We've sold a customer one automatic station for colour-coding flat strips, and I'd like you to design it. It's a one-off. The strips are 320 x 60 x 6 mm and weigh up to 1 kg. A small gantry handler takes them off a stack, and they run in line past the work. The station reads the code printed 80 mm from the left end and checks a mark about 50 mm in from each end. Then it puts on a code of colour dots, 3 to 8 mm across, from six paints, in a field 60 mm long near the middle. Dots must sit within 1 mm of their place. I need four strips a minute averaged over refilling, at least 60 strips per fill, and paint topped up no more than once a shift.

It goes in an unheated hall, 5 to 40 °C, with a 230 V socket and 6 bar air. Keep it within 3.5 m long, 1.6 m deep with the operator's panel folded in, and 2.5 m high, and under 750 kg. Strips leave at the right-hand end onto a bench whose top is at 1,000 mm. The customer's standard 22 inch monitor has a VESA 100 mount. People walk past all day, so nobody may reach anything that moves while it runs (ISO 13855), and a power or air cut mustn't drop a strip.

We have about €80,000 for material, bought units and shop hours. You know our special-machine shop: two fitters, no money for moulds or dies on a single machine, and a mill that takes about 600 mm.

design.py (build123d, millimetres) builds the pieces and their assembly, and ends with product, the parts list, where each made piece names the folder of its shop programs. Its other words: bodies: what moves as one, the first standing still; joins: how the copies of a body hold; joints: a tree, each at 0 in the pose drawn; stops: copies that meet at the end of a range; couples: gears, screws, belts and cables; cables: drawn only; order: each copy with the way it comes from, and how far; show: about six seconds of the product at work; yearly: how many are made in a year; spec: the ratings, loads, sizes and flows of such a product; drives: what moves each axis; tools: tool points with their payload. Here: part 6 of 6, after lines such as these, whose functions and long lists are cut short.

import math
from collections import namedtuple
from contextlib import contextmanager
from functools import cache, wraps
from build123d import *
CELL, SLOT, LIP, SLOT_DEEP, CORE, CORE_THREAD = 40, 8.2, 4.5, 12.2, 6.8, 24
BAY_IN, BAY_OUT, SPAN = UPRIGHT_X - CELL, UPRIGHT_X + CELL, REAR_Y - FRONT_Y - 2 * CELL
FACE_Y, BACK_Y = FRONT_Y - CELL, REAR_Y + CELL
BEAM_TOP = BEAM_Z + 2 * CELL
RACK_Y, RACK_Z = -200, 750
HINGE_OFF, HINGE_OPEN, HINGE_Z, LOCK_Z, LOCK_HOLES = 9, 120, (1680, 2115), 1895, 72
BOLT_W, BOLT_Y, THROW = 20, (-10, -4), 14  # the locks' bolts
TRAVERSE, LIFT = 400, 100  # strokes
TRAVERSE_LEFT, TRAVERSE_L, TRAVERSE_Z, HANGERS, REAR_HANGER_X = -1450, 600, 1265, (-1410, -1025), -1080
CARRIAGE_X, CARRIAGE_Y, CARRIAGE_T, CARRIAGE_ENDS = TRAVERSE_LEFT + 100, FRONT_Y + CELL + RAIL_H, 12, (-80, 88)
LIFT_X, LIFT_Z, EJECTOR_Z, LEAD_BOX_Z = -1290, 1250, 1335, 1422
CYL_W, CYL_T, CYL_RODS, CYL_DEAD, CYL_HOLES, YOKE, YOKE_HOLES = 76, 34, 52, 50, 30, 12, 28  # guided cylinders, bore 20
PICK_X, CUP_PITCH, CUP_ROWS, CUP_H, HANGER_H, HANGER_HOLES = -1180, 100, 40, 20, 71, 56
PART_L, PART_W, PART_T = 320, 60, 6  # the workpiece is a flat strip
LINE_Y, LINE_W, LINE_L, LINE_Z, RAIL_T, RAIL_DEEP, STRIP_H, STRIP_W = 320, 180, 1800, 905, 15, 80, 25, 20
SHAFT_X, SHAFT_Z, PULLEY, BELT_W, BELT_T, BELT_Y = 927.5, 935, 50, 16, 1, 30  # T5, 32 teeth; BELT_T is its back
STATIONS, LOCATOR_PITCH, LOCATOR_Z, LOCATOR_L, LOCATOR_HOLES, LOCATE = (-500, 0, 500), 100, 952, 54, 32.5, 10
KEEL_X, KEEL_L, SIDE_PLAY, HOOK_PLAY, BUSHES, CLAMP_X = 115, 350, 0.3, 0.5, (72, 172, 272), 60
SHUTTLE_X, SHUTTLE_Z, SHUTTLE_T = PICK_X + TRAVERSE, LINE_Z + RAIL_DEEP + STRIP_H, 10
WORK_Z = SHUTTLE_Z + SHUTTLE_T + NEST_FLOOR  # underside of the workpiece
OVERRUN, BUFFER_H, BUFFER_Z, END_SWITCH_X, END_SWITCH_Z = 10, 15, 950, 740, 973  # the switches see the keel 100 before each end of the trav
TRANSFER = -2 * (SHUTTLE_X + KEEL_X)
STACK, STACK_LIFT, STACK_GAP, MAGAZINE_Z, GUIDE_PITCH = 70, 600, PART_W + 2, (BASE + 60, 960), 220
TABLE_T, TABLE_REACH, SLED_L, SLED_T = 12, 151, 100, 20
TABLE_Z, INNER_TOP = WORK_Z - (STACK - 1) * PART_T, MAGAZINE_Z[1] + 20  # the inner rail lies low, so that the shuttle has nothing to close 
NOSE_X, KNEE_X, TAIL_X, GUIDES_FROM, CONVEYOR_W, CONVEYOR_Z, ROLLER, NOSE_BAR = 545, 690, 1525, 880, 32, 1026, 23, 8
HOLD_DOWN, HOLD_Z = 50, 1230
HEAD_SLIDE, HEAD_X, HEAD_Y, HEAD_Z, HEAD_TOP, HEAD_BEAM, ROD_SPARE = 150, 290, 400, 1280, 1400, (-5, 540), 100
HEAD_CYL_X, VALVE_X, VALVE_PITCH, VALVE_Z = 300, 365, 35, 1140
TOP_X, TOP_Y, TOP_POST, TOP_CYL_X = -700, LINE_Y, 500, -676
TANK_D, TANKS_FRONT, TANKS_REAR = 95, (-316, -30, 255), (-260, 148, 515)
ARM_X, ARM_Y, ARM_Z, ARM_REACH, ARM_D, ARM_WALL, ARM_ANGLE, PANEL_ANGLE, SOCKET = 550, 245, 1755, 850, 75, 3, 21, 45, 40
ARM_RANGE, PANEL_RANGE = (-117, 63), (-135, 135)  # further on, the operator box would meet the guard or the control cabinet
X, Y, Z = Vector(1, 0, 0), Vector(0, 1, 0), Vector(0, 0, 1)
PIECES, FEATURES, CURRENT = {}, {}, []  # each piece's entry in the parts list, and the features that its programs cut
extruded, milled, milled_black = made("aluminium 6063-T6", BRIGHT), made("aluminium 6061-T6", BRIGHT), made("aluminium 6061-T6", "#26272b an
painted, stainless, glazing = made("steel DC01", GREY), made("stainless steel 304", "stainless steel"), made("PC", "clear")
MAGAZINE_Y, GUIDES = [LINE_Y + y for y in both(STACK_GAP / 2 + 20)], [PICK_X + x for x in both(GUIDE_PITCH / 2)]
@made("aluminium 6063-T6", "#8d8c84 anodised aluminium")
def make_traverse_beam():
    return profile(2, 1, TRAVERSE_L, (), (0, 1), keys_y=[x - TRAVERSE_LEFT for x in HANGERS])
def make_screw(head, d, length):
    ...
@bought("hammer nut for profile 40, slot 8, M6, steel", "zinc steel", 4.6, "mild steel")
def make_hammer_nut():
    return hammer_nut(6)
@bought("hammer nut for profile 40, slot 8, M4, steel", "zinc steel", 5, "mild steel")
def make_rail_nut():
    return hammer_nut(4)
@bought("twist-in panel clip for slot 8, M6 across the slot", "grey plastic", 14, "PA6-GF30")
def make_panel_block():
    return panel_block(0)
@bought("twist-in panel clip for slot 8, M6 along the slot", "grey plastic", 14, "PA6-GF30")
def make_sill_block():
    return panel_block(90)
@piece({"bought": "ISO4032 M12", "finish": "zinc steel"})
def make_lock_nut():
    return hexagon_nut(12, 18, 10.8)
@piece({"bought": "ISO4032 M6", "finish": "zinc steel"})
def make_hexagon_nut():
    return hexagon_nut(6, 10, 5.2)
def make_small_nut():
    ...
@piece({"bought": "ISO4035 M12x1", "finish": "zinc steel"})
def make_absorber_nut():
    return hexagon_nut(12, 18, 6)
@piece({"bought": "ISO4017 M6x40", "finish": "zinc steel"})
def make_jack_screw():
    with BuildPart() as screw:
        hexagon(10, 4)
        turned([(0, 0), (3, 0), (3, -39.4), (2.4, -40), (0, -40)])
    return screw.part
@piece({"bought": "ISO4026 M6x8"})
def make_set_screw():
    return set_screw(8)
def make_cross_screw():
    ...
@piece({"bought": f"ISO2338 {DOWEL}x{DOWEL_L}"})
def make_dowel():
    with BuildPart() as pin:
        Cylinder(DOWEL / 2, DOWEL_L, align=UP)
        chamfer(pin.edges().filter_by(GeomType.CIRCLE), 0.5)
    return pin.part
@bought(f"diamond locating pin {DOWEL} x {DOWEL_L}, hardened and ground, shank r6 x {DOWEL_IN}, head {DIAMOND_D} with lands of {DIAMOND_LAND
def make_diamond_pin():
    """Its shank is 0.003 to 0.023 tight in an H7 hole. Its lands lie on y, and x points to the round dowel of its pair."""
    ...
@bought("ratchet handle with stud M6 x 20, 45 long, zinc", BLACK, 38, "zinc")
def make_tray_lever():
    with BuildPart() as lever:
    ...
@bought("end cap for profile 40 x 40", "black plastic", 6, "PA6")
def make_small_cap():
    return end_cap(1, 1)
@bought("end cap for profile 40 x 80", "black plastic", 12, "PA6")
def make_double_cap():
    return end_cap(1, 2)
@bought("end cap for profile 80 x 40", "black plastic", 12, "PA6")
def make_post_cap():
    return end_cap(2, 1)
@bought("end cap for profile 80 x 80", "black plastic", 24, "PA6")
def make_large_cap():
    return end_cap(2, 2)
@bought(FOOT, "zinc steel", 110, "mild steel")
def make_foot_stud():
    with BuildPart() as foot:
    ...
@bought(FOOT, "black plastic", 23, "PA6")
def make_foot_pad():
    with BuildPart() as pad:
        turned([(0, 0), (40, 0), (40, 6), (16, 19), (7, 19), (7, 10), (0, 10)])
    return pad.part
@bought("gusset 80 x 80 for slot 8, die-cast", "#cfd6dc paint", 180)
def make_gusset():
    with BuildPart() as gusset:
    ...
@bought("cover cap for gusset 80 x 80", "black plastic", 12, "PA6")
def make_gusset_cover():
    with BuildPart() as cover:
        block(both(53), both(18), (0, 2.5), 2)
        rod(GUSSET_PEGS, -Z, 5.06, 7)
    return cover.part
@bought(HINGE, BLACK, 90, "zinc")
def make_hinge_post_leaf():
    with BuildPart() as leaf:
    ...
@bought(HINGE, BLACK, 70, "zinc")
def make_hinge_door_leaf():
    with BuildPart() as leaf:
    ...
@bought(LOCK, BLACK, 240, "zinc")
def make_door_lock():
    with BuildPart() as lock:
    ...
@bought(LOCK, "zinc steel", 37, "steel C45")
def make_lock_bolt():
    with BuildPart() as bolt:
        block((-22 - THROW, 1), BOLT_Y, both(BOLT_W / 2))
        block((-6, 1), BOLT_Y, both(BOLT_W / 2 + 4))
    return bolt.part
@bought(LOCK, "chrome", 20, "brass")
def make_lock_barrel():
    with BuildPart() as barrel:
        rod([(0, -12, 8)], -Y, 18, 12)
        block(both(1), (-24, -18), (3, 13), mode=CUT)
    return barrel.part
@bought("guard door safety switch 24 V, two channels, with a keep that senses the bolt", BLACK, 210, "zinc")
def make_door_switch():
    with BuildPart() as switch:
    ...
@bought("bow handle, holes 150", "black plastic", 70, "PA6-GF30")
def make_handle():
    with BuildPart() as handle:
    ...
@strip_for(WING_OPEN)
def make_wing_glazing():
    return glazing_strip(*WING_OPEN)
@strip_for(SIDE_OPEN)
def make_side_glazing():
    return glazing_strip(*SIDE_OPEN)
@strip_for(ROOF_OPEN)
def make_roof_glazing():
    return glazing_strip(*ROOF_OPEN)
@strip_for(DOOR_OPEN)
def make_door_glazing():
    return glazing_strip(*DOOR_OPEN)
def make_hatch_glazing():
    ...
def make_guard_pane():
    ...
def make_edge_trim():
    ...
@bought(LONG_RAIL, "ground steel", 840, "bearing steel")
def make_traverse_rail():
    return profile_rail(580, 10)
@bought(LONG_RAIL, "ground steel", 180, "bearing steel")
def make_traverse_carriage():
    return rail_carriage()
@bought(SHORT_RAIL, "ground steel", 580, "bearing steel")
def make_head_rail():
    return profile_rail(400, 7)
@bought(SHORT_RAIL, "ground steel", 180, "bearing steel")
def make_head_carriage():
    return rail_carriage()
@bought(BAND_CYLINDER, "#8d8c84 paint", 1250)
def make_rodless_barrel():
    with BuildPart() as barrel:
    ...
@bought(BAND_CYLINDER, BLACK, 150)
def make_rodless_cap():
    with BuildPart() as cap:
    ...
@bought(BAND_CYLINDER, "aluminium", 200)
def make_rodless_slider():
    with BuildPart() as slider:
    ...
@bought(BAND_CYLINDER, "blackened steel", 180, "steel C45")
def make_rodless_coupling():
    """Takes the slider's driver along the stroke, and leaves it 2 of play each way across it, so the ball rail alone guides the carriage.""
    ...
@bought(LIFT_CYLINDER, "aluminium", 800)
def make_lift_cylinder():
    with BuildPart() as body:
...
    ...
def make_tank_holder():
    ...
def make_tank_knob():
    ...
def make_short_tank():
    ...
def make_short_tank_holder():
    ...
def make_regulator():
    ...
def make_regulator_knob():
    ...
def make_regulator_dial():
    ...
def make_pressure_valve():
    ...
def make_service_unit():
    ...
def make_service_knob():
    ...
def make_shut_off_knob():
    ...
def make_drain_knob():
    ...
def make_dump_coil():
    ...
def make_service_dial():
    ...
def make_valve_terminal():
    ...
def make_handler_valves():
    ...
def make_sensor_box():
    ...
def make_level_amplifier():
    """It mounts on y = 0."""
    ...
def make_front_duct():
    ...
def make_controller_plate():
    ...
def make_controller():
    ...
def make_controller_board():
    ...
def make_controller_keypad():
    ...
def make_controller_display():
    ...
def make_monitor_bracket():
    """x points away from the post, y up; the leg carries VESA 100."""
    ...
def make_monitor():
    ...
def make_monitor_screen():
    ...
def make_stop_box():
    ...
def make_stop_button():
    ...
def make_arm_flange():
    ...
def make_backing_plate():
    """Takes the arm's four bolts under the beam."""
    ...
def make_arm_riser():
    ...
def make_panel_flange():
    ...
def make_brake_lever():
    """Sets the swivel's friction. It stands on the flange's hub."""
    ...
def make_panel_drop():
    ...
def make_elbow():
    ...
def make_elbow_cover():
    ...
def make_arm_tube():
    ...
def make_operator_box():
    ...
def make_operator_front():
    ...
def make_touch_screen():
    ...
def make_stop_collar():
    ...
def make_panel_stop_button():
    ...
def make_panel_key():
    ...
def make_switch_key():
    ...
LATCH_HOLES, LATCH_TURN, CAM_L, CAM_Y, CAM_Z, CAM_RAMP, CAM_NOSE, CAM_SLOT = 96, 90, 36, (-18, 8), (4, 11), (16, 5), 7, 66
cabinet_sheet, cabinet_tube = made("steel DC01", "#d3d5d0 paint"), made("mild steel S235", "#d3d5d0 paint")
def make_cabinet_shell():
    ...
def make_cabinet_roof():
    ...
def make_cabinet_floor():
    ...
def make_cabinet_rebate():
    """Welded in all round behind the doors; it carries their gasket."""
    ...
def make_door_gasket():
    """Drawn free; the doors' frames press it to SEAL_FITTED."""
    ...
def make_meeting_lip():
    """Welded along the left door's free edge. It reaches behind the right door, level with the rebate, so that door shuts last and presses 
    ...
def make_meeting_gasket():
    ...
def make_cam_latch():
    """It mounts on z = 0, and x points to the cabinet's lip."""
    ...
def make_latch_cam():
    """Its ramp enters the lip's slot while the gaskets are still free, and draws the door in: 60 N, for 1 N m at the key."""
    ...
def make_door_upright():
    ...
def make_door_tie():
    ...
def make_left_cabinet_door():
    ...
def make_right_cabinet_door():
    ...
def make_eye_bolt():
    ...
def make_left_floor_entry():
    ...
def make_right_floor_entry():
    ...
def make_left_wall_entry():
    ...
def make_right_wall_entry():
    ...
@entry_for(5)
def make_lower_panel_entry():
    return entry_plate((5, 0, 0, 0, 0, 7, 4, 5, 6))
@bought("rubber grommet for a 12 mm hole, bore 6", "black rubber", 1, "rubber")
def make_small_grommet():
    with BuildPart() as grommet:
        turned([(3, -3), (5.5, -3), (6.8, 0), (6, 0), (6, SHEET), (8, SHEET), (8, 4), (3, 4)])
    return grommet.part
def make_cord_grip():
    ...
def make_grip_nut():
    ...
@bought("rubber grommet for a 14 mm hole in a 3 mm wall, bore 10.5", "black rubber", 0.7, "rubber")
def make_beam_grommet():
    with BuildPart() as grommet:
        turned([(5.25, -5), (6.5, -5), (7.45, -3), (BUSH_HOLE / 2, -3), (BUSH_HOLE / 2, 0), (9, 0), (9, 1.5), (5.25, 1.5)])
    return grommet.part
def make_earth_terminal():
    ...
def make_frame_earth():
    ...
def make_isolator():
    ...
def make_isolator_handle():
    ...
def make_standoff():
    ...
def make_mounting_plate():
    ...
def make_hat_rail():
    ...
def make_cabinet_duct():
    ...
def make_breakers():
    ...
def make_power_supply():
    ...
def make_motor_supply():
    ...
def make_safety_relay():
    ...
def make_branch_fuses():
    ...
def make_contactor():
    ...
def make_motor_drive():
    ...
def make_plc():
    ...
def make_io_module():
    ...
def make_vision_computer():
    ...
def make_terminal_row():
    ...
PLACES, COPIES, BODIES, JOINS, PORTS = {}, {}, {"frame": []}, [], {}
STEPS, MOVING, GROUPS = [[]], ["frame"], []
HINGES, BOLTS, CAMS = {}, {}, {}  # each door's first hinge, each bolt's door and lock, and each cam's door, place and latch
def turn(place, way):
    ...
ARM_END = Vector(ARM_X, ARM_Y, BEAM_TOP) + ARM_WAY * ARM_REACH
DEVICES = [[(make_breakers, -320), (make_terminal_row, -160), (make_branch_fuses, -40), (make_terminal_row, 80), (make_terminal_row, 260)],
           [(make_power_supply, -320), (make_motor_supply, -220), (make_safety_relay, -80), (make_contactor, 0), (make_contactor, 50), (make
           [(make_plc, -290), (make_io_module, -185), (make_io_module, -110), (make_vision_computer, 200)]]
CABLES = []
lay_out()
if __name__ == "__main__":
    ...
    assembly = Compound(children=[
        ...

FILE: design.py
        *[place * make_hatch_glazing() for place in PLACES["Hatch glazing"]],  # Hatch glazing
        *[place * make_guard_pane() for place in PLACES["Guard pane"]],  # Guard pane
        *[place * make_edge_trim() for place in PLACES["Edge trim"]],  # Edge trim
        *[place * make_front_duct() for place in PLACES["Front duct"]],  # Front duct
        *[place * make_tank_holder() for place in PLACES["Tank holder"]],  # Tank holder
        *[place * make_tank() for place in PLACES["Tank"]],  # Tank
        *[place * make_tank_knob() for place in PLACES["Tank knob"]],  # Tank knob
        *[place * make_regulator() for place in PLACES["Regulator"]],  # Regulator
        *[place * make_regulator_knob() for place in PLACES["Regulator knob"]],  # Regulator knob
        *[place * make_regulator_dial() for place in PLACES["Regulator dial"]],  # Regulator dial
        *[place * make_screw("Cap", 6, 12) for place in PLACES["Cap screw M6x12"]],  # Cap screw M6x12
        *[place * make_short_tank_holder() for place in PLACES["Short tank holder"]],  # Short tank holder
        *[place * make_short_tank() for place in PLACES["Short tank"]],  # Short tank
        *[place * make_level_amplifier() for place in PLACES["Level amplifier"]],  # Level amplifier
        *[place * make_pressure_valve() for place in PLACES["Pressure valve"]],  # Pressure valve
        *[place * make_service_unit() for place in PLACES["Service unit"]],  # Service unit
        *[place * make_shut_off_knob() for place in PLACES["Shut off knob"]],  # Shut off knob
        *[place * make_service_knob() for place in PLACES["Service knob"]],  # Service knob
        *[place * make_dump_coil() for place in PLACES["Dump coil"]],  # Dump coil
        *[place * make_drain_knob() for place in PLACES["Drain knob"]],  # Drain knob
        *[place * make_service_dial() for place in PLACES["Service dial"]],  # Service dial
        *[place * make_valve_terminal() for place in PLACES["Valve terminal"]],  # Valve terminal
        *[place * make_handler_valves() for place in PLACES["Handler valves"]],  # Handler valves
        *[place * make_sensor_box() for place in PLACES["Sensor box"]],  # Sensor box
        *[place * make_controller_plate() for place in PLACES["Controller plate"]],  # Controller plate
        *[place * make_controller() for place in PLACES["Controller"]],  # Controller
        *[place * make_controller_board() for place in PLACES["Controller board"]],  # Controller board
        *[place * make_controller_keypad() for place in PLACES["Controller keypad"]],  # Controller keypad
        *[place * make_controller_display() for place in PLACES["Controller display"]],  # Controller display
        *[place * make_monitor_bracket() for place in PLACES["Monitor bracket"]],  # Monitor bracket
        *[place * make_monitor() for place in PLACES["Monitor"]],  # Monitor
        *[place * make_monitor_screen() for place in PLACES["Monitor screen"]],  # Monitor screen
        *[place * make_screw("Button", 4, 12) for place in PLACES["Button screw M4x12"]],  # Button screw M4x12
        *[place * make_stop_box() for place in PLACES["Stop box"]],  # Stop box
        *[place * make_stop_button() for place in PLACES["Stop button"]],  # Stop button
        *[place * make_backing_plate() for place in PLACES["Backing plate"]],  # Backing plate
        *[place * make_arm_flange() for place in PLACES["Arm flange"]],  # Arm flange
        *[place * make_arm_riser() for place in PLACES["Arm riser"]],  # Arm riser
        *[place * make_elbow() for place in PLACES["Elbow"]],  # Elbow
        *[place * make_elbow_cover() for place in PLACES["Elbow cover"]],  # Elbow cover
        *[place * make_arm_tube() for place in PLACES["Arm tube"]],  # Arm tube
        *[place * make_operator_box() for place in PLACES["Operator box"]],  # Operator box
        *[place * make_operator_front() for place in PLACES["Operator front"]],  # Operator front
        *[place * make_touch_screen() for place in PLACES["Touch screen"]],  # Touch screen
        *[place * make_stop_collar() for place in PLACES["Stop collar"]],  # Stop collar
        *[place * make_panel_stop_button() for place in PLACES["Panel stop button"]],  # Panel stop button
        *[place * make_panel_key() for place in PLACES["Panel key"]],  # Panel key
        *[place * make_switch_key() for place in PLACES["Switch key"]],  # Switch key
        *[place * make_panel_flange() for place in PLACES["Panel flange"]],  # Panel flange
        *[place * make_brake_lever() for place in PLACES["Brake lever"]],  # Brake lever
        *[place * make_panel_drop() for place in PLACES["Panel drop"]],  # Panel drop
        *[place * make_cross_screw() for place in PLACES["Cross screw"]],  # Cross screw
        *[place * make_cabinet_shell() for place in PLACES["Cabinet shell"]],  # Cabinet shell
        *[place * make_cabinet_floor() for place in PLACES["Cabinet floor"]],  # Cabinet floor
        *[place * make_cabinet_rebate() for place in PLACES["Cabinet rebate"]],  # Cabinet rebate
        *[place * make_cabinet_roof() for place in PLACES["Cabinet roof"]],  # Cabinet roof
        *[place * make_eye_bolt() for place in PLACES["Eye bolt"]],  # Eye bolt
        *[place * make_cord_grip() for place in PLACES["Cord grip"]],  # Cord grip
        *[place * make_grip_nut() for place in PLACES["Grip nut"]],  # Grip nut
        *[place * make_left_floor_entry() for place in PLACES["Left floor entry"]],  # Left floor entry
        *[place * make_right_floor_entry() for place in PLACES["Right floor entry"]],  # Right floor entry
        *[place * make_left_wall_entry() for place in PLACES["Left wall entry"]],  # Left wall entry
        *[place * make_right_wall_entry() for place in PLACES["Right wall entry"]],  # Right wall entry
        *[place * make_door_gasket() for place in PLACES["Door gasket"]],  # Door gasket
        *[place * make_earth_terminal() for place in PLACES["Earth terminal"]],  # Earth terminal
        *[place * make_isolator() for place in PLACES["Isolator"]],  # Isolator
        *[place * make_isolator_handle() for place in PLACES["Isolator handle"]],  # Isolator handle
        *[place * make_screw("Flanged", 6, 12) for place in PLACES["Flanged screw M6x12"]],  # Flanged screw M6x12
        *[place * make_screw("Button", 6, 10) for place in PLACES["Button screw M6x10"]],  # Button screw M6x10
        *[place * make_frame_earth() for place in PLACES["Frame earth"]],  # Frame earth
        *[place * make_standoff() for place in PLACES["Standoff"]],  # Standoff
        *[place * make_mounting_plate() for place in PLACES["Mounting plate"]],  # Mounting plate
        *[place * make_small_nut() for place in PLACES["Small nut"]],  # Small nut
        *[place * make_cabinet_duct() for place in PLACES["Cabinet duct"]],  # Cabinet duct
        *[place * make_hat_rail() for place in PLACES["Hat rail"]],  # Hat rail
        *[place * make_screw("Button", 5, 10) for place in PLACES["Button screw M5x10"]],  # Button screw M5x10
        *[place * make_breakers() for place in PLACES["Breakers"]],  # Breakers
        *[place * make_terminal_row() for place in PLACES["Terminal row"]],  # Terminal row
        *[place * make_branch_fuses() for place in PLACES["Branch fuses"]],  # Branch fuses
        *[place * make_power_supply() for place in PLACES["Power supply"]],  # Power supply
        *[place * make_motor_supply() for place in PLACES["Motor supply"]],  # Motor supply
        *[place * make_safety_relay() for place in PLACES["Safety relay"]],  # Safety relay
        *[place * make_contactor() for place in PLACES["Contactor"]],  # Contactor
        *[place * make_motor_drive() for place in PLACES["Motor drive"]],  # Motor drive
        *[place * make_plc() for place in PLACES["Plc"]],  # Plc
        *[place * make_io_module() for place in PLACES["Io module"]],  # Io module
        *[place * make_vision_computer() for place in PLACES["Vision computer"]],  # Vision computer
        *[place * make_left_cabinet_door() for place in PLACES["Left cabinet door"]],  # Left cabinet door
        *[place * make_door_upright() for place in PLACES["Door upright"]],  # Door upright
        *[place * make_door_tie() for place in PLACES["Door tie"]],  # Door tie
        *[place * make_meeting_lip() for place in PLACES["Meeting lip"]],  # Meeting lip
        *[place * make_meeting_gasket() for place in PLACES["Meeting gasket"]],  # Meeting gasket
        *[place * make_right_cabinet_door() for place in PLACES["Right cabinet door"]],  # Right cabinet door
        *[place * make_cam_latch() for place in PLACES["Cam latch"]],  # Cam latch
        *[place * make_latch_cam() for place in PLACES["Latch cam"]],  # Latch cam
    ])


def listed_pieces():
    """The parts list, each piece with its threads."""
    for title, facts in PIECES.items():
        threads = [{"male": f.kind == "stud", "d": f.size, "pitch": f.more["pitch"], "from": list(f.at), "to": list(f.at - f.out * f.depth)}
                   for f in FEATURES.get(title, []) if f.kind in ("tap", "stud")]
        if threads:
            facts["threads"] = threads
    return {title: facts for title, facts in PIECES.items() if title in PLACES}


def slide_joint(name, moves, point, way, stroke, on="frame", **more):
    return {"name": name, "type": "slide", "on": on, "moves": moves, "at": list(point), "axis": list(way), "range": [0, stroke], **more}


def hinge_joint(name, moves, point, way, on="frame", **more):
    return {"name": name, "type": "hinge", "on": on, "moves": moves, "at": list(point), "axis": list(way), **more}


def air_drive(joint, fixed, moving, bore, rod_d, speed):
    push, pull = (round(0.6 * math.pi * (bore ** 2 - d ** 2) / 4) for d in (0, rod_d))  # at 6 bar; it is rated by the weaker way
    return {"joint": joint, "by": [fixed, moving], "rated": pull, "peak": push, "speed": speed, "brake": False}


def door_joints(name):
    """A door on its torque hinges, which opens once its bolt or its cams are drawn back; the cabinet's left door waits for the right one."""
    (leaf, pin), bolts = HINGES[name], {bolt: place for bolt, (door, place) in BOLTS.items() if door == name}
    cams = {cam: (place, case) for cam, (door, place, case) in CAMS.items() if door == name}
    after = {**dict.fromkeys(bolts, THROW), **dict.fromkeys(cams, LATCH_TURN)}
    if name == "left cabinet door":
        after = {**dict.fromkeys(CAMS, LATCH_TURN), "right cabinet door": HINGE_OPEN}
    return [hinge_joint(name, name, pin.position, turn(pin, Z), range=[0, HINGE_OPEN], after=after, holds_by=[leaf, leaf.replace("post", "door")]),
            *[slide_joint(bolt, bolt, (place * Pos(0, sum(BOLT_Y) / 2, 0)).position, turn(place, X), THROW, on=name) for bolt, place in bolts.items()],
            *[hinge_joint(cam, cam, place.position, turn(place, Z), on=name, range=[0, LATCH_TURN], holds_by=[case, *BODIES[cam]]) for cam, (place, case) in cams.items()]]


LOCATOR_NAMES = [f"locator {n}" for n in range(1, len(LOCATORS) + 1)]
MM_PER_DEGREE = 32 * 5 / 360  # 32 teeth of T5
STOPS_AT = [x - LOCATOR_PITCH / 2 - BUSHES[n > 0] - SHUTTLE_X for n, x in enumerate(STATIONS)]  # of the transfer, where two bushes face a station's pins
TANK_MOUTH = Vector(TANKS_REAR[0], FACE_Y + TANK_Y, RACK_Z + 116)


def locate(station, mm):
    return {name: mm for name in LOCATOR_NAMES[2 * station:2 * station + 2]}


product = {
    "name": "Inline colour-coding station with gantry handler",
    "yearly": 1,
    "pieces": listed_pieces(),
    "bodies": BODIES,
    "joins": JOINS,

    "joints": [
        slide_joint("stack lift", "stack table", (PICK_X, MAGAZINE_Y[1] + CELL, TABLE_Z - TABLE_REACH), Z, STACK_LIFT, range=[WORK_Z - TABLE_Z - STACK_LIFT, WORK_Z - TABLE_Z]),
        slide_joint("traverse", "carriage", (CARRIAGE_X, CARRIAGE_Y, TRAVERSE_Z), X, TRAVERSE),
        slide_joint("lift", "tool", (LIFT_X, TOOL_Y, LIFT_Z), -Z, LIFT, on="carriage"),
        slide_joint("transfer", "shuttle", (SHUTTLE_X, LINE_Y, SHUTTLE_Z), X, TRANSFER, range=[-OVERRUN, TRANSFER + OVERRUN]),
        hinge_joint("discharge", "conveyor roller", (TAIL_X, LINE_Y, CONVEYOR_Z), Y),
        hinge_joint("drive shaft", "drive shaft", (SHAFT_X, LINE_Y, SHAFT_Z), Y),
        hinge_joint("idler shaft", "idler shaft", (-SHAFT_X, LINE_Y, SHAFT_Z), Y),
        # The keel of the loading shuttle covers the first pin, until a bush of it stands there
        slide_joint("locator 1", "locator 1", (LOCATORS[0], LINE_Y - LINE_W / 2, LOCATOR_Z), Y, LOCATE, after={"transfer": STOPS_AT[0]}),
        *[slide_joint(name, name, (x, LINE_Y - LINE_W / 2, LOCATOR_Z), Y, LOCATE) for name, x in zip(LOCATOR_NAMES[1:], LOCATORS[1:])],
        # The hold-down seats the strip and gauges its thickness by its position transmitter, while the top camera reads the code that says which colours it gets; the traverse must be home for that
        slide_joint("hold-down", "hold-down", (10 - BAY_IN + CYL_T / 2, LINE_Y, HOLD_Z), -Z, HOLD_DOWN),
        slide_joint("head slide", "head", (HEAD_CYL_X, HEAD_Y, SLIDE_Z), -X, HEAD_SLIDE),
        # The top slide carries the code camera's lamp between two angles of light
        slide_joint("top slide", "top yoke", (TOP_CYL_X, TOP_Y, TOP_Z + 10 + CYL_T / 2), X, HEAD_SLIDE),
        hinge_joint("arm swing", "arm", (ARM_X, ARM_Y, BEAM_TOP), Z, range=list(ARM_RANGE), holds_by=["Arm flange-1", "Arm riser-1"]),
        hinge_joint("panel swivel", "panel", ARM_END, Z, on="arm", range=list(PANEL_RANGE), holds_by=["Panel flange-1", "Panel drop-1"]),
        *[joint for name in HINGES for joint in door_joints(name)],
    ],
    "stops": [{"joint": "traverse", "at": 0, "between": ["Carriage plate-1", "Shock absorber-1"]}, {"joint": "traverse", "at": TRAVERSE, "between": ["Carriage plate-1", "Shock absorber-2"]},
              {"joint": "transfer", "at": -OVERRUN, "between": ["Keel-1", "Buffer-1"]}, {"joint": "transfer", "at": TRANSFER + OVERRUN, "between": ["Keel-1", "Buffer-3"]},
              *[{"joint": name, "at": HINGE_OPEN, "between": [leaf.replace("post", "door"), leaf]} for name, (leaf, _) in HINGES.items()],
              *[{"joint": cam, "at": end, "between": [*BODIES[cam], case]} for cam, (_, _, case) in CAMS.items() for end in (0, LATCH_TURN)]],
    "couples": [
        {"follows": "drive shaft", "drive": "transfer", "ratio": 1 / MM_PER_DEGREE, "between": ["Pulley-3", "Belt clamp-1"], "belt": "Belt-1"},
        {"follows": "idler shaft", "drive": "drive shaft", "between": ["Pulley-1", "Pulley-3"], "belt": "Belt-1"},
    ],
    "drives": [
        {"joint": "stack lift", "by": ["Stack axis-1", "Stack sled-1"], "rated": 1350, "peak": 1900, "speed": 50, "brake": True},  # 1.2 N m, 1.7 peak, and 600 rpm at 5 mm a turn, 90% efficient
        air_drive("traverse", "Rodless barrel-1", "Rodless slider-1", 25, 0, 500),
        air_drive("lift", "Lift cylinder-1", "Lift rods-1", 20, 10, 300),
        {"joint": "transfer", "by": ["Gearmotor-1", "Gearmotor output-1"], "rated": 235, "peak": 470, "speed": 530, "brake": True},  # 6 N m and 200 rpm at 160 mm a turn
        {"joint": "discharge", "by": ["Conveyor frame-1", "Conveyor roller-1"], "rated": 0.5, "peak": 1, "speed": 1200, "brake": False},  # 40 N and 260 mm/s at the belt
        *[air_drive(name, f"Locator cylinder-{n}", f"Locator rod-{n}", 32, 12, 200) for n, name in enumerate(LOCATOR_NAMES, 1)],
        air_drive("hold-down", "Hold cylinder-1", "Hold rods-1", 20, 10, 200),
        air_drive("head slide", "Slide rods-1", "Slide cylinder-1", 20, 10, 200),
        air_drive("top slide", "Slide cylinder-2", "Slide rods-2", 20, 10, 200),
    ],
    "tools": [{"on": "Tool carrier-1", "at": [PICK_X, LINE_Y, LIFT_Z - 2 - YOKE - HANGER_H - 10 - CUP_H], "payload_kg": 1},
              {"on": "Nest-1", "at": [SHUTTLE_X, LINE_Y, WORK_Z + PART_T], "payload_kg": 1},
              {"on": "Stack table-1", "at": [PICK_X, LINE_Y, TABLE_Z], "payload_kg": STACK}],
    # Mains 230 V 6 A: grey lead with a moulded earthed plug, through the Cord grip, Terminal row-1, Isolator in the side wall, Breakers, both supplies.
    # Earth, from Terminal row-1: mounting plate, shell, each door, both supplies and the frame, whose core screws bond its sections.
    # 24 V 15 A, Power supply (7 mm lead), 237 W in all, through Branch fuses-1; a stop leaves this rail on. Each of these has a channel and a lead of its own:
    #   set to 4 A, 6 mm lead: Vision computer with its cameras and lamp (54 W, 2.3 A);
    #   set to 2 A, 4 or 5 mm lead: Monitor (25 W), Plc with Valve terminal-2 (22 W), Safety relay with scanners, Dump coil and Reset station (26 W), Io modules with Handler valves and Ejector (12 W),
    #   Terminal row-2 (7 W), and by Terminal row-3 each of three Controllers (20 W), the operator terminal (18 W) and Valve terminal-1 (12 W).
    # 24 V 20 A, Motor supply, through Contactor-1 and -2 in series (7 mm leads): Motor drive (10 A, 20 A peak); the orange 7 mm cable takes phases and brake to the Gearmotor, the black one its encoder.
    #   Through Branch fuses-2 and Terminal row-3, each with its fieldbus in the same cable: Stack axis (6 A, orange 7 mm cable) and conveyor (2 A, 5 mm cable).
    # Safety relay, two channels each: Stop box (5 mm cable through the left cabinet), the operator's stop button (10 mm cable through the arm, Terminal row-3), both Door switches and four Safety scanners (6 mm cables).
    #   Scanner-1 and -2 face the ends, -3 the front and -4 the rear. Together they watch all the floor within 2.1 m of handler, line and conveyor (ISO 13855, for a stop within 0.5 s).
    #   No place is left out: the terminal is for setting up at a standstill, and the machine is reset and started only from the Reset station (5 mm cable), outside the fields, while all four are clear.
    #   A trip drops both contactors, so that both spring brakes close, and the Dump coil, which vents the cylinders' air. Check valves keep lift and hold-down from falling; both can be pushed up by hand.
    #   The Ejector has its own 4 mm tube from the branch ahead of the dump valve, so a strip stays on the cups through every stop; the lockable valve shuts that air off too.
    # Valve terminal-1 (fieldbus cable to the Plc by Terminal row-3): six locators; inputs: their six position switches, two Level amplifiers with three level sensors each, and the Service unit's pressure switch.
    # Valve terminal-2 (fieldbus cable to the Plc): hold-down, head slide, top slide, the lamp's purge and the controllers' air, two outlets plugged; inputs: six cylinder switches. All their tubes are 6 mm.
    # The Plc's bus runs on to Io module-1 and -2. Io module-2: Handler valves (traverse and lift, in 4 mm tube), and by the Lead box the Ejector's two valves and its vacuum switch.
    # Io module-1: Sensor box with four cylinder switches and Light sensor-3 (strip in the collar); Terminal row-2 with Light sensor-1 and -2 (strip in the nest, and on the conveyor), both End switches, Stack sensor, Pressure valve.
    # Each Controller (5 mm cable to Terminal row-3) gives two spray valves their opening air and their spray air.
    #   The Encoder head (4 mm lead) is bridged to all three in Terminal row-3, and takes its 24 V from the first one's channel; they fire the valves by its count.
    # Vision computer: Junction box with both cameras, Top camera, which feeds the Spot lamp, and the Monitor's video.
    "cables": CABLES,
    "order": STEPS[0],
    "show": [
        {"move": {"arm swing": -30, "panel swivel": -15}, "seconds": 0.4},
        {"move": {"lift": LIFT}, "seconds": 0.35},
        {"move": {"lift": 0}, "seconds": 0.35},
        {"move": {"traverse": TRAVERSE, "stack lift": PART_T}, "seconds": 0.8},
        {"move": {"lift": LIFT}, "seconds": 0.35},
        {"move": {"lift": 0}, "seconds": 0.35},
        {"move": {"traverse": 0, "transfer": STOPS_AT[0], "top slide": HEAD_SLIDE}, "seconds": 0.8},  # the gripper leaves the code camera's view
        {"move": {"hold-down": HOLD_DOWN, **locate(0, LOCATE)}, "seconds": 0.25},  # the code is read
        {"move": {"hold-down": 0, **locate(0, 0)}, "seconds": 0.25},
        {"move": {"transfer": STOPS_AT[1], "top slide": 0}, "seconds": 0.8},
        {"move": locate(1, LOCATE), "seconds": 0.1},
        {"move": locate(1, 0), "seconds": 0.1},
        {"move": {"transfer": STOPS_AT[2], "head slide": HEAD_SLIDE}, "seconds": 0.95},
        {"move": locate(2, LOCATE), "seconds": 0.1},
        {"move": {"head slide": 0}, "seconds": 0.75},
        {"move": locate(2, 0), "seconds": 0.1},
        {"move": {"transfer": TRANSFER, "discharge": 660}, "seconds": 0.55, "steady": True},
        {"move": {"discharge": 2160}, "seconds": 1.25, "steady": True},
    ],
    "spec": {"size": [3090, None, 2210], "grams": 600000, "volts": 230, "watts": 600,
             "mates": [["Monitor bracket-1", "VESA 100"]],
             "flows": [{"of": "air", "bar": 4, "in": list(TANK_MOUTH + X * 10), "out": list(TANK_MOUTH), "bore": 2}]},  # air drives the fluid up the dip tube
}
